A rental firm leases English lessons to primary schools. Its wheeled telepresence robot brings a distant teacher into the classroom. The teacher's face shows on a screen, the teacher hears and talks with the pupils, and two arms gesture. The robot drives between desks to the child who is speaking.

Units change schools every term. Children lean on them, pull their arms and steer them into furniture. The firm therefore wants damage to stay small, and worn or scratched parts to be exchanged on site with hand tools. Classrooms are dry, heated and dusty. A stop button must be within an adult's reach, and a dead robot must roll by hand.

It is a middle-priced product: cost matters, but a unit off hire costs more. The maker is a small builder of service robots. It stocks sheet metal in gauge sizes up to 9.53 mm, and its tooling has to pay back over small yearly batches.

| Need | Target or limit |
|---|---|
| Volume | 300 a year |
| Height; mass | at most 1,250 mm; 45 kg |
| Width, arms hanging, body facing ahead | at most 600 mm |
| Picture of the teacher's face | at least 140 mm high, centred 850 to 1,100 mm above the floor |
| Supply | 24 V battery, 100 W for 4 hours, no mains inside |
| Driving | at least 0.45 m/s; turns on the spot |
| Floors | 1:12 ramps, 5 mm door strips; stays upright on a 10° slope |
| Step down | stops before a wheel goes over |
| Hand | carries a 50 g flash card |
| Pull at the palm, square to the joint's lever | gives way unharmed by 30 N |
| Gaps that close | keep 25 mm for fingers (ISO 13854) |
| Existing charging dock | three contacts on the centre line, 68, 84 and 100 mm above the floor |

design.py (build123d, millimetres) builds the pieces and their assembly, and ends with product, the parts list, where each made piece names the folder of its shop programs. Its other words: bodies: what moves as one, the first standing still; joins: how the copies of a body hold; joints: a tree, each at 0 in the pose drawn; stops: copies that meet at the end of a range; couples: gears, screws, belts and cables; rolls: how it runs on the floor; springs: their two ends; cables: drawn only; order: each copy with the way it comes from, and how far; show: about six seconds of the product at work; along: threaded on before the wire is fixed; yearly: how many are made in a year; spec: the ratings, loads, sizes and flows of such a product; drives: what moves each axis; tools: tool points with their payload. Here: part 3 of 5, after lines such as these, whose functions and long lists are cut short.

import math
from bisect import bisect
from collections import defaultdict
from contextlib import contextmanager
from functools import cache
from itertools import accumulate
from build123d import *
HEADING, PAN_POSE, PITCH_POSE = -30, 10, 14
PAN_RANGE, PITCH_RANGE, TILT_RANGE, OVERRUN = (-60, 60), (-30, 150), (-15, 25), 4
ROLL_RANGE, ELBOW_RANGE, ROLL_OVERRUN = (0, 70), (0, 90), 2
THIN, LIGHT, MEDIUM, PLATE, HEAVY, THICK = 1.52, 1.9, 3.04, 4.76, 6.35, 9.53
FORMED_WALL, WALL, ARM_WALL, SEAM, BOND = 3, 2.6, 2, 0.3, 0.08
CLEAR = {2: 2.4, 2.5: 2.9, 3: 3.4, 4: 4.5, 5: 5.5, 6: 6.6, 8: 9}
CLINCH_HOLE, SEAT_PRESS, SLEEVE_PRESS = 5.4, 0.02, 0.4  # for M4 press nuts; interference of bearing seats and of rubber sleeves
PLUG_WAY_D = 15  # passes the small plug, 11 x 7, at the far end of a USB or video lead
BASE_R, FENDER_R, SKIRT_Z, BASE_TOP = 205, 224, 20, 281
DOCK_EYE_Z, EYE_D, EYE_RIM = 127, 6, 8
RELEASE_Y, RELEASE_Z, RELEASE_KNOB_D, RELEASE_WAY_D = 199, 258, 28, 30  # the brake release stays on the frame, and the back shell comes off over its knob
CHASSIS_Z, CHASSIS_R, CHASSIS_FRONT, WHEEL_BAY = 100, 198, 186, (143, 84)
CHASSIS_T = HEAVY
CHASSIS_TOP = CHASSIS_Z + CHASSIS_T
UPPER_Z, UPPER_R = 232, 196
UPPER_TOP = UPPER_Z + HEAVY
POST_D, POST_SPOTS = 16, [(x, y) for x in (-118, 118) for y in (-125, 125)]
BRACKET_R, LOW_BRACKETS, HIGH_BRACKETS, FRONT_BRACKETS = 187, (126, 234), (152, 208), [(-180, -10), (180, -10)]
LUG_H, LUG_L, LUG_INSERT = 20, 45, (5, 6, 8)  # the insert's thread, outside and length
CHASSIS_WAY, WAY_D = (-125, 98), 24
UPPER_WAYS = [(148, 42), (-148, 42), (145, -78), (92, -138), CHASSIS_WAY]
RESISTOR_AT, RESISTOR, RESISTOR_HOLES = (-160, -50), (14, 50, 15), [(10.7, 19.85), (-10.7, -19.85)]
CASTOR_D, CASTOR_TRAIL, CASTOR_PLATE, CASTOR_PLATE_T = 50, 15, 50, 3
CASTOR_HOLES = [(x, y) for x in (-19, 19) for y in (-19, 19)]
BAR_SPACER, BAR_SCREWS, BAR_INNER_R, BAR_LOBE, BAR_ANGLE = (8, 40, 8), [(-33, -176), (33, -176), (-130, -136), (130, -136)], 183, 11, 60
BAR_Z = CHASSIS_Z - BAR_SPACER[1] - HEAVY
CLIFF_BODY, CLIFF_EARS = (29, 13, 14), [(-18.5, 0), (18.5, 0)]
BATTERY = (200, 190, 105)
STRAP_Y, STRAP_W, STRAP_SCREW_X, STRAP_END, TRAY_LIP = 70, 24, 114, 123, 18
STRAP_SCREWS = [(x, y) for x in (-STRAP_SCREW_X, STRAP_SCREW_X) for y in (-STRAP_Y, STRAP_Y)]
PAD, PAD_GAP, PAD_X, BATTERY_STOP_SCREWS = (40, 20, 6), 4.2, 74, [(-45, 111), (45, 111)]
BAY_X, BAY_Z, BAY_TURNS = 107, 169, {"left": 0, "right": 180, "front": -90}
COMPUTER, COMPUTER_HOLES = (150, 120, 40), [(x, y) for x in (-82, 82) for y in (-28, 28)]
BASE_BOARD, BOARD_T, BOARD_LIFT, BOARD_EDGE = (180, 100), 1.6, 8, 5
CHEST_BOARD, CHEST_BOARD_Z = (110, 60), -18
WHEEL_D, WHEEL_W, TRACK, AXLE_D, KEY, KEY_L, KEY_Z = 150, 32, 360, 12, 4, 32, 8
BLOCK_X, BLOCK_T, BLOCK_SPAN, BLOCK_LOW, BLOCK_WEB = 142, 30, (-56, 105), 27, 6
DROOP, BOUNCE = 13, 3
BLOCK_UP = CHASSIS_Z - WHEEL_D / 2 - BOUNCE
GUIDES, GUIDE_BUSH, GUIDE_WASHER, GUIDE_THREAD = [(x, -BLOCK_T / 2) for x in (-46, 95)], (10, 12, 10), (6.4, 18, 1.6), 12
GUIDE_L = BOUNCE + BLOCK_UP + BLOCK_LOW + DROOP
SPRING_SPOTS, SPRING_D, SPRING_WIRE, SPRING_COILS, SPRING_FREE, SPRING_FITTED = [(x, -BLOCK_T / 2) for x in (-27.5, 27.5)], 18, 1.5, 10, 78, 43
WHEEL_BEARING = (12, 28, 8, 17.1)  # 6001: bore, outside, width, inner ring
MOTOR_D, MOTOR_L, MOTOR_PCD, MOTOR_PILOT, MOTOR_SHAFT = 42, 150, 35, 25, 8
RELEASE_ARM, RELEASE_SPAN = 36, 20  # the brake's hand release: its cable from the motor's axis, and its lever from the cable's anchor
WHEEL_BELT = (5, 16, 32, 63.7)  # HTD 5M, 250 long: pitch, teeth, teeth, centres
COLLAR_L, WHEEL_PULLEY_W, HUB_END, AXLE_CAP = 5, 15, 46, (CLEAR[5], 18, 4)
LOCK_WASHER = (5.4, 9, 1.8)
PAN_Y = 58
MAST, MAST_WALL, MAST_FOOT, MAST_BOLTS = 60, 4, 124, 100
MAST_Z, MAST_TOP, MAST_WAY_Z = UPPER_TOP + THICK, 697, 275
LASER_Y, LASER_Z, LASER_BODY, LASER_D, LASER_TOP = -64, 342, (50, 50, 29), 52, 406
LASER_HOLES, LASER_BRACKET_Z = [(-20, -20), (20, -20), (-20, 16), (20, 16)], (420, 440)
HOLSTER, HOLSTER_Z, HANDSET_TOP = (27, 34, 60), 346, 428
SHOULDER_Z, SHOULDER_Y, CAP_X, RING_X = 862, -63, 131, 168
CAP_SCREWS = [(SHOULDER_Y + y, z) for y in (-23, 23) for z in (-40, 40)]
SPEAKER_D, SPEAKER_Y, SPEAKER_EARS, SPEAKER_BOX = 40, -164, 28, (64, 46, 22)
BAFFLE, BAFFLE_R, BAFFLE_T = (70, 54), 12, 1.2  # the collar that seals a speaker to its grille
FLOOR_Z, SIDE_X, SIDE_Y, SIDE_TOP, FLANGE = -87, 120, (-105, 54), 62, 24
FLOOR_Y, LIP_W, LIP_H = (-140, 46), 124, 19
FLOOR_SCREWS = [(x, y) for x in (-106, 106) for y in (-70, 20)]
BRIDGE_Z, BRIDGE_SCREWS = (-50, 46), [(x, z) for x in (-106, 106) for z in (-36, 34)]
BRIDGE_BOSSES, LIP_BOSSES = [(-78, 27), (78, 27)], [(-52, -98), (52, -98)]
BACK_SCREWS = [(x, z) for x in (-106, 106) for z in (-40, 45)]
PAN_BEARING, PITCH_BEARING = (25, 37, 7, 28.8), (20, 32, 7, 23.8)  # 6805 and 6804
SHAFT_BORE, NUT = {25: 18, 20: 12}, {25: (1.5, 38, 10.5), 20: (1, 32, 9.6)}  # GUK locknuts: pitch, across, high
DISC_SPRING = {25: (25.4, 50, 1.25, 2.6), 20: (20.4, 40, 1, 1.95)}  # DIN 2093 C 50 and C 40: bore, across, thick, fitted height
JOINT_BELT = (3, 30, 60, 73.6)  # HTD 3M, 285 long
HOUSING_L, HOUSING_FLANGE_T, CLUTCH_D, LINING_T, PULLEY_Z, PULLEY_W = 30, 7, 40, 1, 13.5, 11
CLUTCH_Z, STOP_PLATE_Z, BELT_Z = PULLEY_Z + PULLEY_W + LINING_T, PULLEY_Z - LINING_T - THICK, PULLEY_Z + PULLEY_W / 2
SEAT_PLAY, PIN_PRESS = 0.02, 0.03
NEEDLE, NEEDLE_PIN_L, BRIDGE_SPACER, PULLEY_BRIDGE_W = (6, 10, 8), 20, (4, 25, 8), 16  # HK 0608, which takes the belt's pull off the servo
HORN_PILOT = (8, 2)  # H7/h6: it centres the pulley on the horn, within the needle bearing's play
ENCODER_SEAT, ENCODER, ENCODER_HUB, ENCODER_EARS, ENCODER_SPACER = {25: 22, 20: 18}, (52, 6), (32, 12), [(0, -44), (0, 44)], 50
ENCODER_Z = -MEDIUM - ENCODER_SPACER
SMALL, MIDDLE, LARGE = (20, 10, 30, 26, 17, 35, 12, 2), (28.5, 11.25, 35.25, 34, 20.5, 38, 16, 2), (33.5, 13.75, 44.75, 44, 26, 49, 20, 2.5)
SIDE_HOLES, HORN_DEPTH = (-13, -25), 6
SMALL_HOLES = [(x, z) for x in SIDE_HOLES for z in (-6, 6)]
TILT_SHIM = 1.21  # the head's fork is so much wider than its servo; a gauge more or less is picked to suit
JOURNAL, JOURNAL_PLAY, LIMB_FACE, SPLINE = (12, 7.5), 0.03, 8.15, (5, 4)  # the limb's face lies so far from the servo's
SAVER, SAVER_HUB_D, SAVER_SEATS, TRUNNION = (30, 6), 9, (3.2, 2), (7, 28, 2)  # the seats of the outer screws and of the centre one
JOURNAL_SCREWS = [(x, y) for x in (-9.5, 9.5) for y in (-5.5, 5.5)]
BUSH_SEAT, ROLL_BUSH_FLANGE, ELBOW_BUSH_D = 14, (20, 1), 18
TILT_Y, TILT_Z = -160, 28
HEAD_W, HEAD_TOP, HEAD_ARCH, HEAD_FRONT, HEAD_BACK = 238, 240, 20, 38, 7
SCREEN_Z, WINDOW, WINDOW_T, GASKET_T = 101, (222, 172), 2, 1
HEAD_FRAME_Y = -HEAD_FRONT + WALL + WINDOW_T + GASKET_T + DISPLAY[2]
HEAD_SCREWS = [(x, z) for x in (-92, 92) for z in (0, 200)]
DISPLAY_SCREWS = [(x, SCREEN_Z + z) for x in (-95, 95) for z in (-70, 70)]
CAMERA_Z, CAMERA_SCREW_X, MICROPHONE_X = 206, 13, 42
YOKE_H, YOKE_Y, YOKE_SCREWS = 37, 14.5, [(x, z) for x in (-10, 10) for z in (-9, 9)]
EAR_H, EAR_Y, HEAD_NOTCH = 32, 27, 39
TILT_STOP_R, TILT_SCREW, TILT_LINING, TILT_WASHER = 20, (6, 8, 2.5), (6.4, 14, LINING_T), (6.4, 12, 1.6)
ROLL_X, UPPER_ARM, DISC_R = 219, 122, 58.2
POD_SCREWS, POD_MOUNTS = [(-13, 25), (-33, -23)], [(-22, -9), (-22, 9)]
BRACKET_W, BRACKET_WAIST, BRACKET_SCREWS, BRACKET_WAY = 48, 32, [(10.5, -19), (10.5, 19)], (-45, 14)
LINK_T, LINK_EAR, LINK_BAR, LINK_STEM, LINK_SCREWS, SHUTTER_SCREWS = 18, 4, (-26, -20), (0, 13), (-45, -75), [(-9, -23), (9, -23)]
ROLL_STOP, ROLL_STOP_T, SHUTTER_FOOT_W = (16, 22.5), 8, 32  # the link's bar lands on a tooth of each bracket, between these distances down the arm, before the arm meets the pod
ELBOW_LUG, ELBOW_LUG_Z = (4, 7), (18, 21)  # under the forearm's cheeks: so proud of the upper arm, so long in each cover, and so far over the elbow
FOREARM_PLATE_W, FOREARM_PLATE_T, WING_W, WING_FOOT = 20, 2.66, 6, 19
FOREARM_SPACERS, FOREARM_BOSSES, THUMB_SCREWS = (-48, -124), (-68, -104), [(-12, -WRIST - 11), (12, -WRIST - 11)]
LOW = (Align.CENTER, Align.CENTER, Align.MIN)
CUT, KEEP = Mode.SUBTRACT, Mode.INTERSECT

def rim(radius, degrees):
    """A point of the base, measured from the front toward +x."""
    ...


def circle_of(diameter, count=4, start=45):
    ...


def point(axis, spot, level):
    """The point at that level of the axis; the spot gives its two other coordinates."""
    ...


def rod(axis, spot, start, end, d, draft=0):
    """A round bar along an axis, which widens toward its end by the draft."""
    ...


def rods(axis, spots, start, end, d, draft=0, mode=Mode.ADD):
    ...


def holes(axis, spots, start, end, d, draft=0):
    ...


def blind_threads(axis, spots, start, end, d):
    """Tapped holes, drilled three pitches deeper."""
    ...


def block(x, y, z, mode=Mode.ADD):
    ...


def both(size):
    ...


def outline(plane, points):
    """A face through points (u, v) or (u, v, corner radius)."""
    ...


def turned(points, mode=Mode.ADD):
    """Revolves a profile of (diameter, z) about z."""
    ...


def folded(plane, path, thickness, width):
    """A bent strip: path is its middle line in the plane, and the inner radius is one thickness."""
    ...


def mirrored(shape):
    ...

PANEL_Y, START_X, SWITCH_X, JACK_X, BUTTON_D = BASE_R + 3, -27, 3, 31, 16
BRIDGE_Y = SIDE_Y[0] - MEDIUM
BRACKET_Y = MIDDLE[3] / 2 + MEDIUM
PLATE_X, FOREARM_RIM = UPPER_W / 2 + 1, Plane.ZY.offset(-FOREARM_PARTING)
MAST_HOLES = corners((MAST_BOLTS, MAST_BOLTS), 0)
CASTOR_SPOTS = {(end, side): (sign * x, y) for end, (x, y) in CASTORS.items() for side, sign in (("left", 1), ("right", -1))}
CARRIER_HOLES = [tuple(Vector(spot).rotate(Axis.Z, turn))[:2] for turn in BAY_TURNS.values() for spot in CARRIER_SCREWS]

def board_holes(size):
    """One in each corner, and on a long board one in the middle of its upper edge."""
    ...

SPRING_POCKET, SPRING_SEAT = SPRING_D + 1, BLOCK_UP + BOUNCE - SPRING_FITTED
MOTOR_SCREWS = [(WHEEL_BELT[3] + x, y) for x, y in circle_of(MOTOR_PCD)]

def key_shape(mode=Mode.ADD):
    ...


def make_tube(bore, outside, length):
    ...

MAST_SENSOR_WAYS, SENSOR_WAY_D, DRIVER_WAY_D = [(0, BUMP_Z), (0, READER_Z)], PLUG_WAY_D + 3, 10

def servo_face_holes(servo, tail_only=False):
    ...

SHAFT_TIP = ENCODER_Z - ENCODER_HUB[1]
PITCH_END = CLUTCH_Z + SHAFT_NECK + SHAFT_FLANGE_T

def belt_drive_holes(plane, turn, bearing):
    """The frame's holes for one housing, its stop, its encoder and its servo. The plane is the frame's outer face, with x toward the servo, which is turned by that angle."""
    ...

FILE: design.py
def make_floor():
    front = FLOOR_Y[0] + 2 * MEDIUM
    with BuildPart() as part:
        extrude(outline(Plane.XY.offset(FLOOR_Z), [(SIDE_X, FLOOR_Y[1], 10), (-SIDE_X, FLOOR_Y[1], 10), (-SIDE_X, SIDE_Y[0] + 6, 10), (-LIP_W / 2, front), (LIP_W / 2, front), (SIDE_X, SIDE_Y[0] + 6, 10)]), MEDIUM, dir=(0, 0, 1))
        folded(Plane.YZ, [(front + 1, FLOOR_Z + MEDIUM / 2), (FLOOR_Y[0] + MEDIUM / 2, FLOOR_Z + MEDIUM / 2), (FLOOR_Y[0] + MEDIUM / 2, FLOOR_Z - LIP_H)], MEDIUM, LIP_W)
        holes("y", LIP_BOSSES, FLOOR_Y[0], front, 3.8)
        holes("z", FLOOR_SCREWS, FLOOR_Z, FLOOR_Z + MEDIUM, CLEAR[4])
        belt_drive_holes(Plane((0, 0, FLOOR_Z), x_dir=(0, -1, 0), z_dir=(0, 0, -1)), 90, PAN_BEARING)
    return part.part


def make_left_side():
    web, tip, low, bend = SIDE_X - MEDIUM / 2, SIDE_X - FLANGE, FLOOR_Z + MEDIUM, 2 * MEDIUM
    front, back = SIDE_Y
    with BuildPart() as part:
        extrude(outline(Plane.YZ.offset(SIDE_X - MEDIUM), [(front + bend, low + bend, 4), (back - bend, low + bend, 4), (back - bend, SIDE_TOP, 4), (front + bend, SIDE_TOP, 4)]), MEDIUM, dir=(1, 0, 0))
        folded(Plane.XY.offset(sum(BRIDGE_Z) / 2), [(web, front + bend + 1), (web, front + MEDIUM / 2), (tip, front + MEDIUM / 2)], MEDIUM, BRIDGE_Z[1] - BRIDGE_Z[0])
        folded(Plane.XY.offset(2), [(web, back - bend - 1), (web, back - MEDIUM / 2), (tip, back - MEDIUM / 2)], MEDIUM, 108)
        folded(Plane.XZ.offset(25), [(web, low + bend + 1), (web, low + MEDIUM / 2), (tip, low + MEDIUM / 2)], MEDIUM, 116)
        holes("y", BRIDGE_SCREWS, front, front + MEDIUM, CLINCH_HOLE)
        holes("y", BACK_SCREWS, back, back - MEDIUM, CLINCH_HOLE)
        holes("z", FLOOR_SCREWS, low, low + MEDIUM, CLINCH_HOLE)
        holes("x", CAP_SCREWS, SIDE_X, SIDE_X - MEDIUM, 3)
        belt_drive_holes(Plane((SIDE_X, SHOULDER_Y, 0), x_dir=(0, 1, 0), z_dir=(1, 0, 0)), -90, PITCH_BEARING)
    return part.part


def make_right_side():
    return mirrored(make_left_side())


CHEST_BOARD_HOLES = [(x, CHEST_BOARD_Z + z) for x, z in board_holes(CHEST_BOARD)]


def make_bridge():
    with BuildPart() as part:
        with BuildSketch(Plane.XZ.offset(-SIDE_Y[0])):
            with Locations((0, sum(BRIDGE_Z) / 2)):
                RectangleRounded(2 * SIDE_X - 8, BRIDGE_Z[1] - BRIDGE_Z[0], 5)
        extrude(amount=MEDIUM)
        holes("y", BRIDGE_SCREWS + [(x, TILT_Z + z) for x, z in YOKE_SCREWS], BRIDGE_Y, SIDE_Y[0], CLEAR[4])
        holes("y", BRIDGE_BOSSES, BRIDGE_Y, SIDE_Y[0], 3.8)
        holes("y", CHEST_BOARD_HOLES, BRIDGE_Y, SIDE_Y[0], 3)
    return part.part


YOKE_HOLES = [(-x, z) for x, z in servo_face_holes(LARGE, True)]


def make_yoke():
    """One of two angles, each pushed against its side of the tilt servo."""
    leg, foot = (LARGE[3] + MEDIUM) / 2, BRIDGE_Y - TILT_Y - MEDIUM / 2
    with BuildPart() as part:
        folded(Plane.XY, [(leg, YOKE_Y), (leg, foot), (2, foot)], MEDIUM, YOKE_H)
        holes("x", YOKE_HOLES, 0, 40, CLEAR[2.5])
        holes("x", [(TILT_STOP_R, 0)], 0, 40, 4)
        holes("y", [spot for spot in YOKE_SCREWS if spot[0] > 0], foot - MEDIUM, foot + MEDIUM, 4)
    return part.part


def make_shim(servo, thickness):
    with BuildPart() as part:
        Cylinder(servo[6] / 2 + 3, thickness, align=LOW)
        holes("z", circle_of(servo[6]), 0, thickness, CLEAR[servo[7]])
    return part.part


EAR_X = LARGE[5] / 2 + TILT_SHIM


def make_head_frame():
    ear, web, neck, high = EAR_X + MEDIUM / 2, HEAD_FRAME_Y + MEDIUM / 2, EAR_X - MEDIUM - 3, EAR_H / 2
    half = [(neck, high - 1), (neck, high + 5, 2), (82, high + 5, 2), (82, -8, 4), (104, -8, 4), (104, 208, 6), (30, 220)]
    with BuildPart() as part:
        with BuildSketch(Plane.XZ.offset(-HEAD_FRAME_Y)):
            add(outline(Plane.XY, half + [(-p[0], *p[1:]) for p in half[::-1]]))
            with Locations((0, SCREEN_Z + 6)):
                RectangleRounded(160, 130, 15, mode=CUT)
        extrude(amount=-MEDIUM)
        folded(Plane.XY, [(-ear, EAR_Y), (-ear, web), (ear, web), (ear, EAR_Y)], MEDIUM, EAR_H)
        fillet(part.edges().group_by(Axis.Y)[-1].filter_by(Axis.X), 6)
        with BuildSketch(Plane.YZ):
            with BuildLine():
                run = CenterArc((0, 0), TILT_STOP_R, TILT_RANGE[0] - OVERRUN, TILT_RANGE[1] - TILT_RANGE[0] + 2 * OVERRUN)
            SlotArc(run, CLEAR[6])
        extrude(amount=40, both=True, mode=CUT)
        holes("x", circle_of(LARGE[6]), -40, 40, CLEAR[2.5])
        holes("y", HEAD_SCREWS + DISPLAY_SCREWS, -30, -15, CLEAR[3])
        holes("y", [(x, CAMERA_Z) for x in (-CAMERA_SCREW_X, CAMERA_SCREW_X)], -30, -15, CLEAR[2.5])
        holes("y", [(0, CAMERA_Z)], -30, -15, PLUG_WAY_D)
    return part.part


# ---------------------------------------------------------------- arm links

FLANGE_X = SIDE_X + PITCH_END - ROLL_X
ROLL_SERVO_HOLES = servo_face_holes(MIDDLE, True)


def make_roll_bracket():
    """One of two angles on the shaft's flange. Each holds a bush and a face of the servo, and its tooth stops the roll; the arm's cables pass its foot and its leg."""
    foot, leg, bend, nose = FLANGE_X + MEDIUM / 2, BRACKET_Y - MEDIUM / 2, FLANGE_X + 2 * MEDIUM, BUSH_SEAT / 2 + 5
    half = [(bend, BRACKET_W / 2), (bend + 3, BRACKET_W / 2, 3), (bend + 12, BRACKET_WAIST / 2, 6), (-18, BRACKET_WAIST / 2, 10), (nose, nose - 2, nose - 3)]
    on_stop = lambda along, out=0: tuple(Vector(LINK_T / 2 + out, -along).rotate(Axis.Z, ROLL_RANGE[1] + ROLL_OVERRUN))[:2]
    root, tip = ROLL_STOP
    tooth = [(nose + 4, BRACKET_WAIST / 2, 6), (*on_stop(tip - 5, ROLL_STOP_T), 6), on_stop(tip), (*on_stop(root), 2)]
    with BuildPart() as part:
        extrude(outline(Plane.XZ.offset(-BRACKET_Y), half[:3] + tooth + [(x, -z, *r) for x, z, *r in half[::-1]]), MEDIUM, dir=(0, -1, 0))
        folded(Plane.XY, [(foot, 1.5), (foot, leg), (bend + 1, leg)], MEDIUM, BRACKET_W)
        holes("x", BRACKET_SCREWS, FLANGE_X, FLANGE_X + MEDIUM, CLEAR[3])
        holes("x", [(0, 0)], FLANGE_X, FLANGE_X + MEDIUM, SHAFT_BORE[PITCH_BEARING[0]] + 4)
        for spots, d in (([(0, 0)], BUSH_SEAT), ([(BRACKET_WAY[0], 0)], BRACKET_WAY[1]), (ROLL_SERVO_HOLES, CLEAR[2.5]), (POD_MOUNTS, 2.5)):
            holes("y", spots, MIDDLE[3] / 2, BRACKET_Y, d)
    return part.part


def make_opposite_roll_bracket():
    return mirrored(make_roll_bracket())


LINK_ROUND, LINK_LEAD, SHUTTER_THREAD, SPINE_SCREWS = 3.5, 0.8, 5, [(z, -UPPER_ARM - x) for x, z in SMALL_HOLES]
LINK_EARS = both(MIDDLE[3] + 2 * LIMB_FACE)
LINK_FORK = LINK_EARS[0] + LINK_EAR, LINK_EARS[1] - LINK_EAR
EAR_TOP, EAR_THREADS = 13, [(y, x) for x, y in JOURNAL_SCREWS]


def link_outline():
    """A fork over the roll brackets, a stem, and a spine behind the elbow's servo."""
    (near, far), (low, high), (front, back), seat, r = LINK_FORK, LINK_BAR, LINK_STEM, SMALL[0] / 2, LINK_ROUND
    tail, lead = SMALL[2] + 4.5 - UPPER_ARM, EAR_TOP - LINK_LEAD
    fork = [(LINK_EARS[0], EAR_TOP), (near - LINK_LEAD, EAR_TOP), (near, lead), (near, high, r), (far, high, r), (far, lead), (far + LINK_LEAD, EAR_TOP), (LINK_EARS[1], EAR_TOP)]
    return outline(Plane.YZ, [*fork, (LINK_EARS[1], high - 0.5, r), (far - 4, low), (back, low, r), (back, 8.7 - UPPER_ARM), (seat, 8.7 - UPPER_ARM), (seat, tail, r), (front, tail, 2), (front, low, r), (near + 4, low), (LINK_EARS[0], high - 0.5, r)])


def make_link():
    front, back = LINK_STEM
    with BuildPart() as part:
        extrude(link_outline(), LINK_T / 2, both=True)
        holes("y", [(0, 0)], *LINK_EARS, JOURNAL[0])
        holes("y", EAR_THREADS, *LINK_EARS, 2.5)
        holes("y", SPINE_SCREWS, front, back, CLEAR[2])
        holes("y", [(0, z) for z in LINK_SCREWS], front, back, 3.2)
        for side in (-1, 1):
            blind_threads("x", SHUTTER_SCREWS, side * LINK_T / 2, side * (LINK_T / 2 - SHUTTER_THREAD), 2)
    return part.part


def make_left_elbow_bracket():
    """An angle behind the link's spine, which holds a bush before the servo's face. The origin is the elbow."""
    face, back, nose = SMALL[3] / 2, LINK_STEM[1], BUSH_SEAT / 2 + 4
    low, high = -SIDE_HOLES[0] - 4, -SIDE_HOLES[1] + 4
    with BuildPart() as part:
        extrude(outline(Plane.YZ.offset(face), [(back - THIN, high), (0, high, 4), (-nose, low, 8), (-nose, -nose, nose - 1), (back - THIN, -nose, nose - 1)]), THIN, dir=(1, 0, 0))
        folded(Plane.XY.offset((low + high) / 2), [(face + THIN / 2, back - THIN - 1), (face + THIN / 2, back + THIN / 2), (2, back + THIN / 2)], THIN, high - low)
        holes("x", [(0, 0)], face, face + THIN, BUSH_SEAT)
        holes("y", [(z, -x) for x, z in SMALL_HOLES], back, back + THIN, CLEAR[2])
    return part.part


def make_right_elbow_bracket():
    return mirrored(make_left_elbow_bracket())


ELBOW_BUSH_X, ELBOW_BUSH_BORE = SMALL[3] / 2 + THIN, JOURNAL[0] + 0.1

ELBOW_BUSH_PROFILE = [(BUSH_SEAT - 0.5, 0.1 - THIN), (BUSH_SEAT + 0.08, 0.4 - THIN), (BUSH_SEAT + 0.08, 0), (ELBOW_BUSH_D, 0), (ELBOW_BUSH_D, PLATE_X - ELBOW_BUSH_X - 0.15)]
TRUNNION_PROFILE = [(JOURNAL[0] - 1, -JOURNAL[1]), (JOURNAL[0] - JOURNAL_PLAY, 0.5 - JOURNAL[1]), (JOURNAL[0] - JOURNAL_PLAY, 0), (TRUNNION[1], 0), TRUNNION[1:]]


def bored(profile, bore):
    turned([(bore, profile[0][1]), *profile, (bore, profile[-1][1])])


def make_elbow_bush():
    """Its collar reaches through the cover and takes the forearm's side thrust."""
    with BuildPart() as part:
        bored(ELBOW_BUSH_PROFILE, ELBOW_BUSH_BORE)
    return part.part


def make_trunnion():
    with BuildPart() as part:
        bored(TRUNNION_PROFILE, TRUNNION[0])
        holes("z", JOURNAL_SCREWS, 0, TRUNNION[2], CLEAR[2.5])
    return part.part


def make_forearm_plate():
    """It carries the elbow's clutch or trunnion; x runs down the arm. Its wings meet the upper arm's lugs, as far back as forward, so a wrenched forearm yields both ways."""
    on_stop = lambda z, back=0: tuple(Vector(ELBOW_LUG[1] + back, z).rotate(Axis.Z, 90 - ELBOW_RANGE[1] - OVERRUN))[:2]
    tip = ELBOW_LUG_Z[1] + 1
    wing = [on_stop(FOREARM_PLATE_W / 2), (*on_stop(tip), 1), (*on_stop(tip, WING_W), 3), (WING_FOOT, FOREARM_PLATE_W / 2)]
    with BuildPart() as part:
        with BuildSketch() as plan:
            SlotCenterPoint((-FOREARM_SPACERS[1] / 2, 0), (0, 0), FOREARM_PLATE_W)
            Circle(SAVER[0] / 2)
            add(outline(Plane.XY, [(x, -y, *r) for x, y, *r in wing] + wing[::-1]))
            fillet([v for v in plan.vertices() if 0 < v.X < SAVER[0] and 1 < abs(v.Y) < SAVER[0] / 2], 1.5)
        extrude(amount=FOREARM_PLATE_T)
        for spots, d in (([(0, 0)], JOURNAL[0]), (JOURNAL_SCREWS, 2.5), ([(-z, 0) for z in FOREARM_SPACERS], CLEAR[3]), ([(-z, 0) for z in FOREARM_BOSSES], 3.2)):
            holes("z", spots, 0, FOREARM_PLATE_T, d)
    return part.part


# ---------------------------------------------------------------- boards

POWER_PLUGS = {"battery": (56, -40), "thermistor": (71, -43), "switch": (38, -40), "dock": (60.5, 41), "jack": (73, 41), "stop": (18, 42), "release": (84, 15), "start": (84, 5),
               "drive": (42, 41), "signals": (-16, 42), "chest": (-78, 3), "computer": (-77, -28), "laser": (-62, -42)}
DRIVE_PLUGS = {"power": (-42, 38), "signals": (14, 41), "chest": (-62, 42), "column eye": (-74, 42), "left motor": (-76, 24), "right motor": (-76, -4), "computer": (82, -10), "dock eye": (82, 6),
               "front sonars": (82, 20), "front floor": (70, -42), "front bumper": (54, -42), "rear sonars": (-82, -26), "rear floor": (-70, -42), "rear bumper": (-54, -42), "resistor": (-30, 14)}
CHEST_PLUGS = {"power": (0, 20), "data": (16, 24), "pan": (0, -23), "tilt": (0, -13), "left pitch": (-32, -23), "right pitch": (32, -23), "left roll": (-40, 4), "right roll": (40, 4),
               "left elbow": (-40, -4), "right elbow": (40, -4), "left speaker": (17, 13), "right speaker": (43, 14), "sonars": (-28, 11), "eye": (-16, 11)}
PLUG_H, BOARD_ROUND = 7, 3


def make_board(size):
    with BuildPart() as part:
        with BuildSketch():
            RectangleRounded(*size, BOARD_ROUND)
            with Locations(board_holes(size)):
                Circle(1.6, mode=CUT)
        extrude(amount=BOARD_T)
    return part.part


# ---------------------------------------------------------------- bought parts, to their catalogue sizes

HEADS = {"ISO4762": {2: (3.8, 2, 1.5), 2.5: (4.5, 2.5, 2), 3: (5.5, 3, 2.5), 4: (7, 4, 3), 5: (8.5, 5, 4), 6: (10, 6, 5), 8: (13, 8, 6)},
         "ISO7380": {2.5: (4.7, 1.4, 1.5), 3: (5.7, 1.65, 2), 4: (7.6, 2.2, 2.5)}, "TAPPING": {2.9: (5.5, 2.4, 2), 3: (5.7, 2.5, 2), 3.5: (6.6, 2.9, 2.5)}}
SCREW_KINDS = {"Cap": "ISO4762", "Button": "ISO7380", "Tapping": "TAPPING"}


def make_screw(kind, d, length):
    across, high, key = HEADS[SCREW_KINDS[kind]][d]
    tip = (0.2 * d, 0.8 * d) if kind == "Tapping" else (0.76 * d, 0.12 * d)
    crown = [(across, 0.9 * high), (0.9 * across, high)] if kind == "Cap" else [(across, 0.3 * high), (0.6 * across, high)]
    with BuildPart() as part:
        turned([(0, -length), (tip[0], -length), (d, tip[1] - length), (d, 0), (across, 0), *crown, (0, high)])
        with BuildSketch(Plane.XY.offset(high)):
            if kind == "Tapping":
                Rectangle(1.4 * key, 0.7)
                Rectangle(0.7, 1.4 * key)
            else:
                RegularPolygon(key / 2, 6, major_radius=False)
        extrude(amount=-0.55 * high, mode=CUT)
    return part.part


def make_nut(d, flats, high, insert=0):
    """insert: the height of the collar that holds a locknut's nylon ring."""
    with BuildPart() as part:
        with BuildSketch():
            RegularPolygon(flats / 2, 6, major_radius=False)
            Circle(d / 2, mode=CUT)
        extrude(amount=high)
        if insert:
            turned([(d, high), (flats - 0.8, high), (flats - 2.4, high + insert), (d, high + insert)])
    return part.part


PRESS_NUT = (-0.9, 2)


def make_press_nut():
    with BuildPart() as part:
        turned([(4, PRESS_NUT[0]), (CLINCH_HOLE, PRESS_NUT[0]), (CLINCH_HOLE, 0), (7.9, 0), (7.9, PRESS_NUT[1]), (4, PRESS_NUT[1])])
    return part.part


def make_grommet(hole, wall):
    bore, sleeve = hole - 3, hole + SLEEVE_PRESS
    with BuildPart() as part:
        turned([(bore, -wall - 1.7), (hole - 0.6, -wall - 1.7), (hole + 1.6, -wall - 0.6), (hole + 1.6, -wall - 0.1), (sleeve, -wall - 0.1), (sleeve, 0), (hole + 5, 0), (hole + 5, 1.5, 1), (bore, 1.5, 1)])
    return part.part


def spacer_depth(d, length):
    return min(length - 1, max(10, 2 * d))


def make_hex_spacer(d, length, stud):
    """It stands on z = 0, with its stud below; without a stud it is tapped at both ends."""
    with BuildPart() as part:
        with BuildSketch():
            RegularPolygon((1.5 * d + 1) / 2, 6, major_radius=False)
        extrude(amount=length)
        holes("z", [(0, 0)], length, length - spacer_depth(d, length), d)
        if stud:
            rods("z", [(0, 0)], 0, -stud, d)
        else:
            holes("z", [(0, 0)], 0, 10, d)
    return part.part


def make_pin(d, start, end):
    with BuildPart() as part:
        rods("z", [(0, 0)], start, end, d)
        chamfer(part.edges().filter_by(GeomType.CIRCLE), d / 10)
    return part.part


GUIDE_THREADS = [("z", (0, 0), 0, GUIDE_THREAD, 6), ("z", (0, 0), GUIDE_L, GUIDE_L - GUIDE_THREAD, 6)]


def make_guide_shaft():
    with BuildPart() as part:
        add(make_race(GUIDE_BUSH[0] - SEAT_PLAY / 2, 0, GUIDE_L))
        add([rod(*hole) for hole in GUIDE_THREADS], mode=CUT)
    return part.part


def make_guide_bush():
    return make_race(GUIDE_BUSH[1] + 2 * SEAT_PRESS, GUIDE_BUSH[0] + 0.06, GUIDE_BUSH[2])


def make_roll_bush():
    """Its flange bears on z = 0."""
    seat, (flange, thick) = BUSH_SEAT + 2 * SEAT_PRESS, ROLL_BUSH_FLANGE
    with BuildPart() as part:
        bored([(seat - 0.6, -3), (seat, -2.5), (seat, 0), (flange, 0), (flange, thick)], JOURNAL[0] + 0.05)
    return part.part


def make_insert():
    with BuildPart() as part:
        bored([(LUG_INSERT[1], -LUG_INSERT[2]), (LUG_INSERT[1], 0)], LUG_INSERT[0])
    return part.part


RESISTOR_TAG = RESISTOR[1] / 2 + 10


def make_resistor():
    with BuildPart() as part:
        Box(*RESISTOR, align=LOW)
        chamfer(part.edges().group_by(Axis.Z)[-1].filter_by(Axis.Y), 3)
        with Locations(RESISTOR_HOLES):
            Box(8, 10, 2, align=LOW)
        holes("z", RESISTOR_HOLES, 0, 2, 3.2)
        rods("y", [(0, RESISTOR[2] / 2)], -RESISTOR_TAG, RESISTOR_TAG, 3)
    return part.part


def make_key():
    with BuildPart() as part:
        key_shape()
    return part.part


def make_encoder():
    """A joint encoder's stator, with an ear on each of its spacers."""
    with BuildPart() as part:
        rods("z", [(0, 0)], ENCODER_Z, ENCODER_Z - ENCODER[1], ENCODER[0])
        with BuildSketch(Plane.XY.offset(ENCODER_Z)):
            SlotCenterPoint((0, 0), ENCODER_EARS[1], 10)
        extrude(amount=-2)
        holes("z", [(0, 0)], ENCODER_Z, SHAFT_TIP, ENCODER_HUB[0] + 1)
        holes("z", ENCODER_EARS, ENCODER_Z, SHAFT_TIP, CLEAR[3])
    return part.part


def rotor_thread(bearing):
    return "x", (0, SHAFT_TIP + 3), -ENCODER_HUB[0] / 2, -ENCODER_SEAT[bearing[0]] / 2, 4


def make_encoder_rotor(bearing):
    axis, spot, outside, _, d = rotor_thread(bearing)
    with BuildPart() as part:
        rods("z", [(0, 0)], ENCODER_Z, SHAFT_TIP, ENCODER_HUB[0])
        holes("z", [(0, 0)], ENCODER_Z, SHAFT_TIP, ENCODER_SEAT[bearing[0]])
        holes(axis, [spot], outside, 0, d)
    return part.part


def make_shoulder_screw():
    """Its shoulder stands on z = 0, with the thread below."""
    d, length, stud = TILT_SCREW
    with BuildPart() as part:
        turned([(0, -stud), (3.2, -stud), (4, 0.4 - stud), (4, 0), (d, 0), (d, length), (10, length), (10, length + 3.5), (9, length + 4), (0, length + 4)])
        with BuildSketch(Plane.XY.offset(length + 4)):
            RegularPolygon(1.5, 6, major_radius=False)
        extrude(amount=-2.5, mode=CUT)
    return part.part


TILT_STACK = EAR_X + MEDIUM + TILT_LINING[2] + TILT_WASHER[2]
TILT_SPRING = (*TILT_WASHER[:2], LARGE[3] / 2 + MEDIUM + TILT_SCREW[1] - TILT_STACK)


def make_race(seat, track, width):
    """A bearing's ring, with the chamfers of its seat."""
    edge = seat + math.copysign(0.6, track - seat)
    with BuildPart() as part:
        turned([(track, 0), (edge, 0), (seat, 0.3), (seat, width - 0.3), (edge, width), (track, width)])
    return part.part


def make_inner_ring(bearing):
    return make_race(bearing[0], bearing[3], bearing[2])


def make_outer_ring(bearing):
    return make_race(bearing[1], bearing[3] + 0.6, bearing[2])


def make_disc_spring(bearing):
    """As fitted; it hangs from its inner edge."""
    bore, across, thick, high = DISC_SPRING[bearing[0]]
    with BuildPart() as part:
        turned([(bore, 0), (bore + 1.6, 0), (across, thick - high), (across, -high), (across - 1.6, -high), (bore, -thick)])
    return part.part


def make_locknut(bearing):
    _, across, high = NUT[bearing[0]]
    with BuildPart() as part:
        add(make_tube(bearing[0], across, high))
        with PolarLocations(across / 2, 4):
            Box(4, 4, high, align=LOW, mode=CUT)
    return part.part


def pulley_d(belt, k):
    return belt[0] * belt[k] / math.pi - belt[0] / 4


def pulley_shape(d, start, width):
    turned([(0, start), (d + 5, start), (d + 5, start + 0.9), (d, start + 0.9), (d, start + width - 0.9), (d + 5, start + width - 0.9), (d + 5, start + width), (0, start + width)])


def keyed_bore(start, end):
    holes("z", [(0, 0)], start, end, AXLE_D)
    block(both(KEY), (0, AXLE_D / 2 + 1.8), (start, end), CUT)


def make_wheel_pulley():
    with BuildPart() as part:
        pulley_shape(pulley_d(WHEEL_BELT, 2), COLLAR_L, WHEEL_PULLEY_W)
        keyed_bore(0, HUB_END)
    return part.part


MOTOR_FLAT, SET_SCREW_Z = MOTOR_SHAFT / 2 - 0.5, COLLAR_L + WHEEL_PULLEY_W / 2


def make_motor_pulley():
    with BuildPart() as part:
        pulley_shape(pulley_d(WHEEL_BELT, 1), COLLAR_L, WHEEL_PULLEY_W)
        holes("z", [(0, 0)], 0, HUB_END, MOTOR_SHAFT)
        holes("y", [(0, SET_SCREW_Z)], 0, -20, 4)
    return part.part


def make_clutch_pulley(bearing):
    with BuildPart() as part:
        pulley_shape(pulley_d(JOINT_BELT, 2), PULLEY_Z, PULLEY_W)
        holes("z", [(0, 0)], 0, CLUTCH_Z, bearing[0] + 0.1)
    return part.part


HORN_Z = (MIDDLE[5] - MIDDLE[3]) / 2


def make_servo_pulley():
    with BuildPart() as part:
        pulley_shape(pulley_d(JOINT_BELT, 1), PULLEY_Z, PULLEY_W)
        rods("z", [(0, 0)], HORN_Z, PULLEY_Z, MIDDLE[4])
        pilot, tip = HORN_PILOT[0] - SEAT_PLAY / 2, HORN_Z - HORN_PILOT[1]
        turned([(0, tip), (pilot - 0.6, tip), (pilot, tip + 0.3), (pilot, HORN_Z), (0, HORN_Z)])
        holes("z", circle_of(MIDDLE[6]), HORN_Z, CLUTCH_Z, CLEAR[2])
        holes("z", circle_of(MIDDLE[6]), HORN_Z + 12, CLUTCH_Z, 4.2)
        holes("z", [(0, 0)], PULLEY_Z, CLUTCH_Z, NEEDLE[1] - SEAT_PRESS)
    return part.part


def make_belt(belt, width):
    small, large, centres = pulley_d(belt, 1) / 2, pulley_d(belt, 2) / 2, belt[3]
    sine = (large - small) / centres
    with BuildPart() as part:
        with BuildSketch():
            for more, mode in ((0.45 * belt[0], Mode.ADD), (0, CUT)):
                with BuildSketch(mode=mode):
                    with BuildLine():
                        a, b = (Vector(x + (r + more) * sine, (r + more) * math.sqrt(1 - sine * sine)) for x, r in ((0, large), (centres, small)))
                        Line(a, b)
                        ThreePointArc(b, (centres + small + more, 0), (b.X, -b.Y))
                        Line((b.X, -b.Y), (a.X, -a.Y))
                        ThreePointArc((a.X, -a.Y), (-large - more, 0), a)
                    make_face()
        extrude(amount=width / 2, both=True)
    return part.part


def make_wheel():
    hub, inner = COLLAR_L + WHEEL_PULLEY_W, TRACK / 2 - WHEEL_W / 2 - BLOCK_X
    outer = inner + WHEEL_W
    with BuildPart() as part:
        turned([(0, hub), (32, hub), (32, inner + 10), (118, inner + 10), (122, inner), (WHEEL_D, inner, 8), (WHEEL_D, outer, 8), (122, outer), (118, outer - 14), (32, outer - 14), (32, HUB_END), (0, HUB_END)])
        holes("z", circle_of(76, 6), inner, outer, 22)
        keyed_bore(0, HUB_END)
    return part.part


def make_motor():
    face = -BLOCK_WEB
    with BuildPart() as part:
        turned([(0, face - MOTOR_L), (36, face - MOTOR_L), (36, face - 118), (MOTOR_D - 2, face - 118), (MOTOR_D - 2, face - 52), (MOTOR_D, face - 52), (MOTOR_D, face), (MOTOR_PILOT - 0.05, face), (MOTOR_PILOT - 0.05, face + 2), (0, face + 2)])
        for start in (face - MOTOR_L, face - MOTOR_L + RELEASE_SPAN):  # anchor and lever of the brake's release
            block((0, RELEASE_ARM + 6), both(10), (start, start + 3))
        holes("z", [(0, 0)], face - 20, 0, MOTOR_SHAFT + 0.1)
        holes("z", circle_of(MOTOR_PCD), face, face - 8, 4)
    return part.part


def make_motor_shaft():
    with BuildPart() as part:
        rods("z", [(0, 0)], -BLOCK_WEB - 20, COLLAR_L + WHEEL_PULLEY_W, MOTOR_SHAFT)
        block(both(10), (-6, -MOTOR_FLAT), (2, 30), CUT)
    return part.part


CASTOR_AXLE = (0, CASTOR_TRAIL, CASTOR_D / 2 - CHASSIS_Z)


def make_castor_plate():
    with BuildPart() as part:
        with BuildSketch():
            RectangleRounded(CASTOR_PLATE, CASTOR_PLATE, 6)
        extrude(amount=-CASTOR_PLATE_T)
        rods("z", [(0, 0)], 0, -10, 38)
        holes("z", [(0, 0)], -2, -10, 12.1)
        holes("z", CASTOR_HOLES, 0, -5, CLEAR[5])
    return part.part


def make_castor_fork():
    y, z = CASTOR_AXLE[1:]
    with BuildPart() as part:
        rods("z", [(0, 0)], -2, -11, 12)
        turned([(0, -10.1), (36, -10.1), (36, -14), (26, -14), (26, -41), (0, -41)])
        extrude(outline(Plane.YZ, [(-15, -41), (y + 2, -41), (y + 8, z - 8, 6), (y - 8, z - 8, 6)]), 13, both=True)
        block(both(21), both(120), (-CHASSIS_Z, -45), CUT)
        rods("x", [(y, z)], -13, 13, 8)
    return part.part


def make_castor_wheel():
    with BuildPart() as part:
        turned([(8.1, -10.3), (18, -10.3), (18, -9), (CASTOR_D, -9, 6), (CASTOR_D, 9, 6), (18, 9), (18, 10.3), (8.1, 10.3)])
    return part.part


def make_case(size, radius, tapped=(), d=3, depth=6):
    """A plain unit that stands on z = 0, where it has its tapped holes."""
    with BuildPart() as part:
        Box(*size, align=LOW)
        fillet(part.edges(), radius)
        if tapped:
            holes("z", tapped, 0, depth, d)
    return part.part


def make_pad():
    with BuildPart() as part:
        Box(*PAD, align=LOW)
    return part.part


def make_computer():
    with BuildPart() as part:
        add(make_case(COMPUTER, 2))
        block(both(COMPUTER[0] + 28), both(COMPUTER[1] - 20), (0, 2))
        holes("z", COMPUTER_HOLES, 0, 2, CLEAR[4])
        with Locations((0, 0, COMPUTER[2])):
            with GridLocations(10, 1, 13, 1):
                Box(5, COMPUTER[1] - 20, 12, mode=CUT)
    return part.part


def make_laser():
    with BuildPart() as part:
        add(make_case(LASER_BODY, 1, LASER_HOLES))
        turned([(0, LASER_BODY[2]), (LASER_D - 4, LASER_BODY[2]), (LASER_D, LASER_BODY[2] + 4), (LASER_D, LASER_TOP - LASER_Z, 3), (0, LASER_TOP - LASER_Z)])
    return part.part


def make_floor_sensor():
    with BuildPart() as part:
        block(both(CLIFF_BODY[0]), both(CLIFF_BODY[1]), (-CLIFF_BODY[2], 0))
        block(both(44), both(7), (-1.5, 0))
        holes("z", CLIFF_EARS, 0, -2, 3.2)
        holes("z", [(-9, 0), (9, 0)], 1 - CLIFF_BODY[2], -CLIFF_BODY[2], 7)
    return part.part


SONAR_L, EYE_L = 18, 8


def make_capsule(d, lip, length, wall):
    """A sensor in its sleeve, whose lip bears on the wall at z = 0 and whose bead springs out behind it."""
    sleeve, behind = d + SLEEVE_PRESS, -wall - SEAM
    with BuildPart() as part:
        turned([(0, -length), (d - 0.6, -length), (d - 0.6, behind - 1.7), (d + 1.6, behind - 0.5), (d + 1.6, behind), (sleeve, behind), (sleeve, 0), (lip, 0), (lip - 0.6, 0.8), (0.85 * d, 0.8), (0.85 * d, 0.4), (0, 0.4)])
    return part.part


def make_eye():
    """Pushed in from behind, so that its lead passes no wall: its body stops on the wall, and its bead springs out on the skin, at z = 0."""
    sleeve, behind = EYE_D + SLEEVE_PRESS, -FORMED_WALL - SEAM
    with BuildPart() as part:
        turned([(0, -EYE_L), (EYE_RIM + 1, -EYE_L), (EYE_RIM + 1, behind), (sleeve, behind), (sleeve, 0), (EYE_RIM - 0.4, 0), (EYE_RIM - 0.4, 0.3), (EYE_D - 0.6, 1.2), (0, 1.2)])
    return part.part


def make_speaker():
    """A driver in a closed box. Its flange, faced with foam, bears on the collar at z = 0, and its cone stands in the collar."""
    with BuildPart() as part:
        add(make_case(SPEAKER_BOX, 4))
        with BuildSketch():
            RectangleRounded(BAFFLE[0] + 3, BAFFLE[1] + 3, BAFFLE_R + 1.5)
            SlotCenterToCenter(2 * SPEAKER_EARS, 9, rotation=90)
        extrude(amount=2)
        turned([(0, -9), (SPEAKER_D - 6, -13), (SPEAKER_D, -13), (SPEAKER_D, 0), (0, 0)])
        holes("z", [(0, -SPEAKER_EARS), (0, SPEAKER_EARS)], 0, 2, 3.8)
    return part.part


def make_camera():
    with BuildPart() as part:
        add(make_case((34, 16, 7), 1, [(-CAMERA_SCREW_X, 0), (CAMERA_SCREW_X, 0)], 2.5, 5))
        rods("z", [(0, 0)], 7, HEAD_FRONT + HEAD_FRAME_Y - 0.5, 9)
    return part.part


def make_handset():
    high = HANDSET_TOP - HOLSTER_Z - 2
    with BuildPart() as part:
        add(make_case((HOLSTER[0] - 5, HOLSTER[1] - 5, high - 16), 3))
        turned([(0, high - 17), (14, high - 17), (18, high - 10), (18, high, 8), (0, high)])
    return part.part


def make_stop_button():
    with BuildPart() as part:
        turned([(0, -38), (21, -38), (21, -12), (22, -12), (22, 0), (30, 0), (30, 9), (18, 9), (18, 16), (40, 16), (40, 26, 7), (0, 28)])
    return part.part


BUTTON_L, RELEASE_L = 26, 34


def make_start_button():
    with BuildPart() as part:
        turned([(0, -BUTTON_L), (BUTTON_D - 2, -BUTTON_L), (BUTTON_D - 2, -10), (BUTTON_D, -10), (BUTTON_D, 0), (19, 0), (19, 2), (13, 2), (13, 4, 1), (0, 4)])
    return part.part


def make_brake_release():
    with BuildPart() as part:
        turned([(0, -RELEASE_L), (BUTTON_D - 1, -RELEASE_L), (BUTTON_D - 1, -10), (BUTTON_D, -10), (BUTTON_D, 0), (21, 0), (21, 3), (8, 3), (8, 11), (RELEASE_KNOB_D, 11), (RELEASE_KNOB_D, 19, 3), (0, 19)])
    return part.part


def make_switch():
    with BuildPart() as part:
        block(both(19), both(12.7), (-11, 0))
        block(both(7.8), both(4.8), (-17, -11))
        block(both(21), both(15), (0, 2))
        extrude(outline(Plane.XZ, [(-8.3, 2), (8.3, 2), (8.3, 5), (-8.3, 3)]), 5, both=True)
    return part.part


def make_jack():
    with BuildPart() as part:
        turned([(0, -13), (6.5, -13), (6.5, -8), (8, -8), (8, 0), (10, 0), (10, 2), (5.6, 2), (5.6, -7), (0, -7)])
    return part.part


def servo_threads(servo):
    """The case's tapped holes as (axis, spot, from, to, size): in both sides of the small servo, both faces of the large one, and all four of the middle one."""
    width, depth, size = servo[0], servo[3], 2 if servo is SMALL else 2.5
    faces = [("z", spot, side * depth / 2, side * (depth / 2 - 6), size) for side in (-1, 1) for spot in servo_face_holes(servo, servo is LARGE)]
    sides = [("y", spot, side * width / 2, side * (width / 2 - 5), size) for side in (-1, 1) for spot in (SMALL_HOLES if servo is SMALL else [(x, 0) for x in SIDE_HOLES])]
    return {SMALL: sides, MIDDLE: faces + sides, LARGE: faces}[servo]


def horn_threads(servo):
    return [("z", spot, side * servo[5] / 2, side * (servo[5] / 2 - HORN_DEPTH), servo[7]) for side in (-1, 1) for spot in circle_of(servo[6])]


def make_servo(servo):
    """The output's axis is z, and the tail points to -x."""
    width, nose, tail, depth, horn = servo[:5]
    with BuildPart() as part:
        block((-tail, nose), both(width), both(depth))
        fillet(part.edges().filter_by(Axis.Z), 2.5)
        add([rod(*hole) for hole in servo_threads(servo)] + [rod("z", (0, 0), -depth, depth, horn + 0.2)], mode=CUT)
    return part.part


def make_horn(servo):
    """The servo's output, with the idler on its other face."""
    with BuildPart() as part:
        Cylinder(servo[4] / 2, servo[5])
        add([rod(*hole) for hole in horn_threads(servo)], mode=CUT)
        holes("z", [(0, 0)], servo[5] / 2, servo[5] / 2 - HORN_PILOT[1] - 0.5, HORN_PILOT[0])
    return part.part


def spline_thread(servo):
    end = servo[3] / 2 + SPLINE[1]
    return "z", (0, 0), end, end - 6, 2.5


def make_spline(servo):
    """The servo's output without horn and idler."""
    with BuildPart() as part:
        Cylinder(servo[4] / 2, servo[3])
        with BuildSketch():
            RectangleRounded(SPLINE[0], SPLINE[0], 0.6)
        extrude(amount=servo[3] / 2 + SPLINE[1])
        add(rod(*spline_thread(servo)), mode=CUT)
    return part.part


def make_saver():
    """The clutch's housing, with its journal."""
    with BuildPart() as part:
        bored([*TRUNNION_PROFILE[:3], (SAVER[0], 0), (SAVER[0], SAVER[1] - 0.5), (SAVER[0] - 1, SAVER[1])], SAVER_HUB_D + 0.4)
        holes("z", JOURNAL_SCREWS, 0, SAVER[1], CLEAR[2.5])
        holes("z", JOURNAL_SCREWS, SAVER_SEATS[0], SAVER[1], 5)
    return part.part


def make_saver_hub():
    with BuildPart() as part:
        bored([(SAVER_HUB_D, -JOURNAL[1]), (SAVER_HUB_D, SAVER[1])], CLEAR[2.5])
        holes("z", [(0, 0)], SAVER_SEATS[1], SAVER[1], 5)
        with BuildSketch(Plane.XY.offset(SPLINE[1] - LIMB_FACE)):
            RectangleRounded(SPLINE[0] + SEAT_PLAY, SPLINE[0] + SEAT_PLAY, 0.5)
        extrude(amount=-SPLINE[1], mode=CUT)
    return part.part


# ---------------------------------------------------------------- where every copy goes, in the order of assembly

PLACES, BODIES, JOINS, STEPS, SCREWS = defaultdict(list), defaultdict(list, base=[]), [], [[]], {}
STANCE, ROBOT, FLIP = Rot(0, 0, HEADING), Location(), Rot(180, 0, 0)
COLUMN = Pos(0, PAN_Y, 0)
CHEST = Pos(0, PAN_Y, SHOULDER_Z) * Rot(0, 0, PAN_POSE)
HEAD = CHEST * Pos(0, TILT_Y, TILT_Z)
SIDES = {"left": 1, "right": -1}
X, Y, Z = Vector(1, 0, 0), Vector(0, 1, 0), Vector(0, 0, 1)


def spot_of(frame, spot=(0, 0, 0)):
    return [round(v, 3) + 0.0 for v in (STANCE * frame * Pos(*spot)).position]


def way_of(frame, way):
    return [round(v, 5) + 0.0 for v in (STANCE * frame * Pos(*way)).position - (STANCE * frame).position]


def facing(spot, z, x=None):
    return Plane(origin=spot, x_dir=x, z_dir=z).location


def copy_of(name, body_name, place):
    PLACES[name].append(STANCE * place)
    BODIES[body_name].append(f"{name}-{len(PLACES[name])}")
    return BODIES[body_name][-1]


def put(name, body_name, *places, way=Z, travel=60, join=None, **words):
    """Sets copies in their places; they come from that way, in their own coordinates."""
    copies, steps = [copy_of(name, body_name, place) for place in places], defaultdict(list)
    for copy, place in zip(copies, places):
        steps[tuple(way_of(place, way))].append(copy)
        if join:
            JOINS.append([copy, *join])
    STEPS[-1] += [{"put": names, **(words or {"from": list(came), "travel": travel})} for came, names in steps.items()]
    return copies[0]


def unit(parts, place, way=Z, travel=60):
    """The fixed and moving parts of a bought unit go in together."""
    copies = [copy_of(name, body_name, place * more[0] if more else place) for name, body_name, *more in parts]
    STEPS[-1].append({"put": copies, "from": way_of(place, way), "travel": travel})
    return copies


def screw(kind, d, length, body_name, frame, axis, spots, level, side=1, travel=0):
    """Screws whose heads bear on that level of the axis, from that side."""
    name = f"{kind} screw {'' if kind == 'Tapping' else 'M'}{d}x{length}"
    SCREWS[name] = kind, d, length
    put(name, body_name, *(frame * facing(point(axis, spot, level), point(axis, (0, 0), side)) for spot in spots), travel=travel or length + 4)


def press_nuts(sheet, frame, axis, spots, level, side=1, body_name="chest"):
    put("Press nut", body_name, *(frame * facing(point(axis, spot, level), point(axis, (0, 0), side)) for spot in spots), travel=6, join=(sheet, "press"))


@contextmanager
def aside(name, frame, way, travel=100):
    """What is put inside is built on the bench first."""
    STEPS.append([])
    yield
    steps = STEPS.pop()
    STEPS[-1] += [{"group": name, "steps": steps}, {"put": ["@" + name], "from": way_of(frame, way), "travel": travel}]


def bearing(name, outer_body, inner_body, place, way, housing):
    rings = unit([(name + " outer ring", outer_body), (name + " inner ring", inner_body)], place, way, 20)
    JOINS.append([rings[0], housing, "press"])


def servo(name, case_body, horn_body, place, way, travel=60):
    return unit([(name + " servo", case_body), (name + " servo output", horn_body)], place, way, travel)


def journal(name, limb, frame, spline=True):
    """A clutch on the servo's spline, or a trunnion, goes through the limb into its bush."""
    if spline:
        unit([(f"{name} clutch", limb), (f"{name} clutch hub", limb)], frame, travel=20)
        screw("Cap", 2.5, 6, limb, frame, "z", JOURNAL_SCREWS, SAVER_SEATS[0])
        screw("Cap", 2.5, 10, limb, frame, "z", [(0, 0)], SAVER_SEATS[1])
    else:
        put("Trunnion", limb, frame, travel=20)
        screw("Button", 2.5, 5, limb, frame, "z", JOURNAL_SCREWS, TRUNNION[2])


def board(name, body_name, frame, size, **words):
    spots = board_holes(size)
    put("Board spacer", body_name, *(frame * Pos(*spot, -BOARD_LIFT) for spot in spots), travel=12)
    put(name, body_name, frame, travel=30, **words)
    screw("Button", 3, 6, body_name, frame, "z", spots, BOARD_T)


JOINTS, COUPLES, DRIVES, STOPS, SPRINGS = [], [], [], [], []


def hinge(name, on, moves, frame, axis, reach=None, spot=(0, 0, 0)):
    JOINTS.append({"name": name, "type": "hinge", "on": on, "moves": moves, "at": spot_of(frame, spot), "axis": way_of(frame, axis), **({"range": reach} if reach else {})})


def drive(joint, by, rated, peak, speed, brake=False):
    DRIVES.append({"joint": joint, "by": by, "rated": rated, "peak": peak, "speed": speed, "brake": brake})



# Chassis and wheel drives
WHEEL_FRAMES = {side: Rot(0, 0, 90 - 90 * sign) * facing((BLOCK_X, 0, WHEEL_D / 2), X, Y) for side, sign in SIDES.items()}
chassis = put("Chassis", "base", Pos(0, 0, CHASSIS_Z))
put("Plate grommet", "base", Pos(*CHASSIS_WAY, CHASSIS_TOP), travel=12, join=(chassis, "press"))
for side, at in WHEEL_FRAMES.items():
    carriage, wheel, shaft, motor_at = f"{side} drive", f"{side} wheel", f"{side} motor", at * Pos(WHEEL_BELT[3], 0, 0)
    upright = lambda spots, level, end=1: [at * facing(point("y", spot, level), Y * end) for spot in spots]
    roof = BLOCK_UP + BOUNCE
    with aside(carriage, at, -Y):
        housing = put("Drive block", carriage, at)
        put("Guide bush", carriage, *upright(GUIDES, BLOCK_UP - GUIDE_BUSH[2]), *upright(GUIDES, GUIDE_BUSH[2] - BLOCK_LOW, -1), travel=15, join=(housing, "press"))
        bearing("Wheel bearing", carriage, wheel, at * Pos(0, 0, -BLOCK_T), -Z, housing)
        put("Axle spacer", wheel, at * Pos(0, 0, WHEEL_BEARING[2] - BLOCK_T))
        bearing("Wheel bearing", carriage, wheel, at * Pos(0, 0, -WHEEL_BEARING[2]), Z, housing)
        put("Axle", wheel, at, way=-Z, travel=90)
        put("Axle collar", wheel, at)
        put("Key", wheel, at, way=Y, travel=40)
        motor = unit([("Gearmotor", carriage), ("Gearmotor shaft", shaft)], motor_at, -Z)
        screw("Cap", 4, 12, carriage, at, "z", MOTOR_SCREWS, 0)
        small = put("Motor pulley", shaft, motor_at)
        put("Set screw", shaft, motor_at * facing((0, -MOTOR_FLAT - 5, SET_SCREW_Z), -Y), travel=30)
        large = put("Wheel pulley", wheel, at)
        belt = put("Wheel belt", carriage, at * Pos(0, 0, SET_SCREW_Z), in_place="wound")  # an endless belt, slid on with its pulleys and tensioned by the motor's slots
        put("Wheel", wheel, at)
        put("Axle cap", wheel, at * Pos(0, 0, HUB_END))
        put("Lock washer", wheel, at * Pos(0, 0, HUB_END + AXLE_CAP[2]))
        screw("Cap", 5, 16, wheel, at, "z", [(0, 0)], HUB_END + AXLE_CAP[2] + LOCK_WASHER[2])
        for spot, low, high in zip(SPRING_SPOTS, upright(SPRING_SPOTS, SPRING_SEAT), upright(SPRING_SPOTS, roof)):
            SPRINGS.append({"copy": put("Wheel spring", carriage, low), "from": [carriage, spot_of(low)], "to": ["base", spot_of(high)]})
    put("Guide shaft", "base", *upright(GUIDES, roof - GUIDE_L), way=-Z, travel=70)
    screw("Cap", 6, 16, "base", at, "y", GUIDES, roof + CHASSIS_T)
    washer = put("Guide washer", "base", *upright(GUIDES, roof - GUIDE_L, -1), travel=10)
    screw("Cap", 6, 12, "base", at, "y", GUIDES, roof - GUIDE_L - GUIDE_WASHER[2], -1)
    JOINTS.append({"name": f"{side} suspension", "type": "slide", "on": "base", "moves": carriage, "at": spot_of(at, point("y", GUIDES[0], 0)), "axis": way_of(at, Y), "range": [-DROOP, BOUNCE]})
    STOPS += [{"joint": f"{side} suspension", "at": end, "between": [housing, other]} for end, other in ((BOUNCE, chassis), (-DROOP, washer))]
    hinge(wheel, carriage, wheel, ROBOT, X, spot=at.position)
    hinge(shaft, carriage, shaft, ROBOT, X, spot=motor_at.position)
    COUPLES.append({"follows": shaft, "drive": wheel, "between": [small, large], "belt": belt})
    drive(wheel, motor, 3, 6, 384, brake=True)
ROLLERS = []
for (end, side), spot in CASTOR_SPOTS.items():
    at, fork, roller = Pos(*spot, CHASSIS_Z), f"{end.lower()} {side} castor fork", f"{end.lower()} {side} castor wheel"
    parts = unit([(f"{end} castor", "base"), (f"{end} castor fork", fork), (f"{end} castor wheel", roller, facing(CASTOR_AXLE, X))], at, -Z)
    screw("Cap", 5, 8, "base", at, "z", CASTOR_HOLES, -CASTOR_PLATE_T, -1)
    hinge(fork, "base", fork, at, Z)
    hinge(roller, fork, roller, at, X, spot=CASTOR_AXLE)
    ROLLERS.append([roller, parts[-1]])
put("Bar spacer", "base", *(Pos(*spot, CHASSIS_Z) * FLIP for spot in BAR_SCREWS), travel=12)
put("Bumper bar", "base", Pos(0, 0, BAR_Z), way=-Z, travel=30)
screw("Cap", 8, 20, "base", ROBOT, "z", BAR_SCREWS, BAR_Z, -1)

# Battery, upper plate, mast and electronics
BATTERY_Z = CHASSIS_TOP + THIN
BAYS = {bay: Rot(0, 0, turn) * facing((BAY_X + LIGHT, 0, BAY_Z), X, Y) for bay, turn in BAY_TURNS.items()}
RESISTOR_FRAME = Pos(*RESISTOR_AT, UPPER_Z) * FLIP
put("Battery tray", "base", Pos(0, 0, CHASSIS_TOP))
for end, y in (("front", -STRAP_Y), ("rear", STRAP_Y)):
    with aside(f"{end} strap", ROBOT, Z, 120):
        strap = put("Battery strap", "base", Pos(0, y, BATTERY_Z))
        put("Battery pad", "base", *(Pos(x, y, BATTERY_Z + BATTERY[2] + PAD_GAP) * FLIP for x in (-PAD_X, PAD_X)), travel=110, join=(strap, "glue"))

screw("Cap", 5, 8, "base", ROBOT, "z", STRAP_SCREWS, BATTERY_Z + THIN)
put("Battery", "base", Pos(0, 0, BATTERY_Z), way=Y, travel=220)
put("Battery stop", "base", Pos(0, 0, CHASSIS_TOP), way=Y)
screw("Cap", 5, 8, "base", ROBOT, "z", BATTERY_STOP_SCREWS, CHASSIS_TOP + LIGHT)
put("Post", "base", *(Pos(*spot, CHASSIS_TOP) for spot in POST_SPOTS), travel=130)
screw("Cap", 6, 16, "base", ROBOT, "z", POST_SPOTS, CHASSIS_Z, -1)
with aside("upper plate", ROBOT, Z, 140):
    plate = put("Upper plate", "base", Pos(0, 0, UPPER_Z))
    put("Plate grommet", "base", *(Pos(*spot, UPPER_TOP) for spot in UPPER_WAYS), travel=12, join=(plate, "press"))
    put("Brake resistor", "base", RESISTOR_FRAME)
    screw("Cap", 3, 8, "base", RESISTOR_FRAME, "z", RESISTOR_HOLES, 2)
    with aside("mast", ROBOT, Z):
        foot = put("Mast foot", "base", COLUMN * Pos(0, 0, UPPER_TOP))
        mast = put("Mast", "base", COLUMN, join=(foot, "weld"))
        put("Mast cap", "base", COLUMN * Pos(0, 0, MAST_TOP), join=(mast, "weld"))
    put("Mast grommet", "base", *(COLUMN * facing(way * MAST / 2 + Z * MAST_WAY_Z, way) for way in (X, -X, -Y)), travel=12, join=(mast, "press"))
    put("Small grommet", "base", *(COLUMN * facing((x, -MAST / 2, z), -Y) for x, z in MAST_SENSOR_WAYS), travel=12, join=(mast, "press"))
    screw("Cap", 8, 30, "base", COLUMN, "z", MAST_HOLES, MAST_Z)
    put("Mast nut", "base", *(COLUMN * Pos(*spot, UPPER_Z) * FLIP for spot in MAST_HOLES), travel=30)
    with aside("computer carrier", ROBOT, -Z):
        press_nuts(put("Carrier", "base", BAYS["front"]), BAYS["front"], "z", COMPUTER_HOLES, -LIGHT, -1, "base")
    put("Carrier", "base", BAYS["left"], BAYS["right"], way=-Y)
    screw("Cap", 4, 8, "base", ROBOT, "z", CARRIER_HOLES, UPPER_Z - LIGHT, -1)
screw("Cap", 6, 16, "base", ROBOT, "z", POST_SPOTS, UPPER_TOP)
put("Computer", "base", BAYS["front"], travel=100)
screw("Cap", 4, 8, "base", BAYS["front"], "z", COMPUTER_HOLES, 2)
POWER_BOARD, DRIVE_BOARD = (BAYS[side] * Pos(0, 0, BOARD_LIFT) for side in SIDES)
for name, at in (("Power board", POWER_BOARD), ("Drive board", DRIVE_BOARD)):  # each slides in from the back, between posts and wheel
    board(name, "base", at, BASE_BOARD, path=[way_of(at, Z * 12), way_of(ROBOT, Y * 320)])


def on_wall(degrees, z, out=0):
    return facing((*rim(BASE_R + out, degrees), z), (*rim(1, degrees), 0), (*rim(1, degrees + 90), 0))


def at_rim(degrees, level, side):
    """The place of a bracket on a plate's top (side 1) or underside."""
    return Pos(*rim(BRACKET_R, degrees), level) * Rot(0, 0, degrees) * Rot(0, 90 - 90 * side, 0)
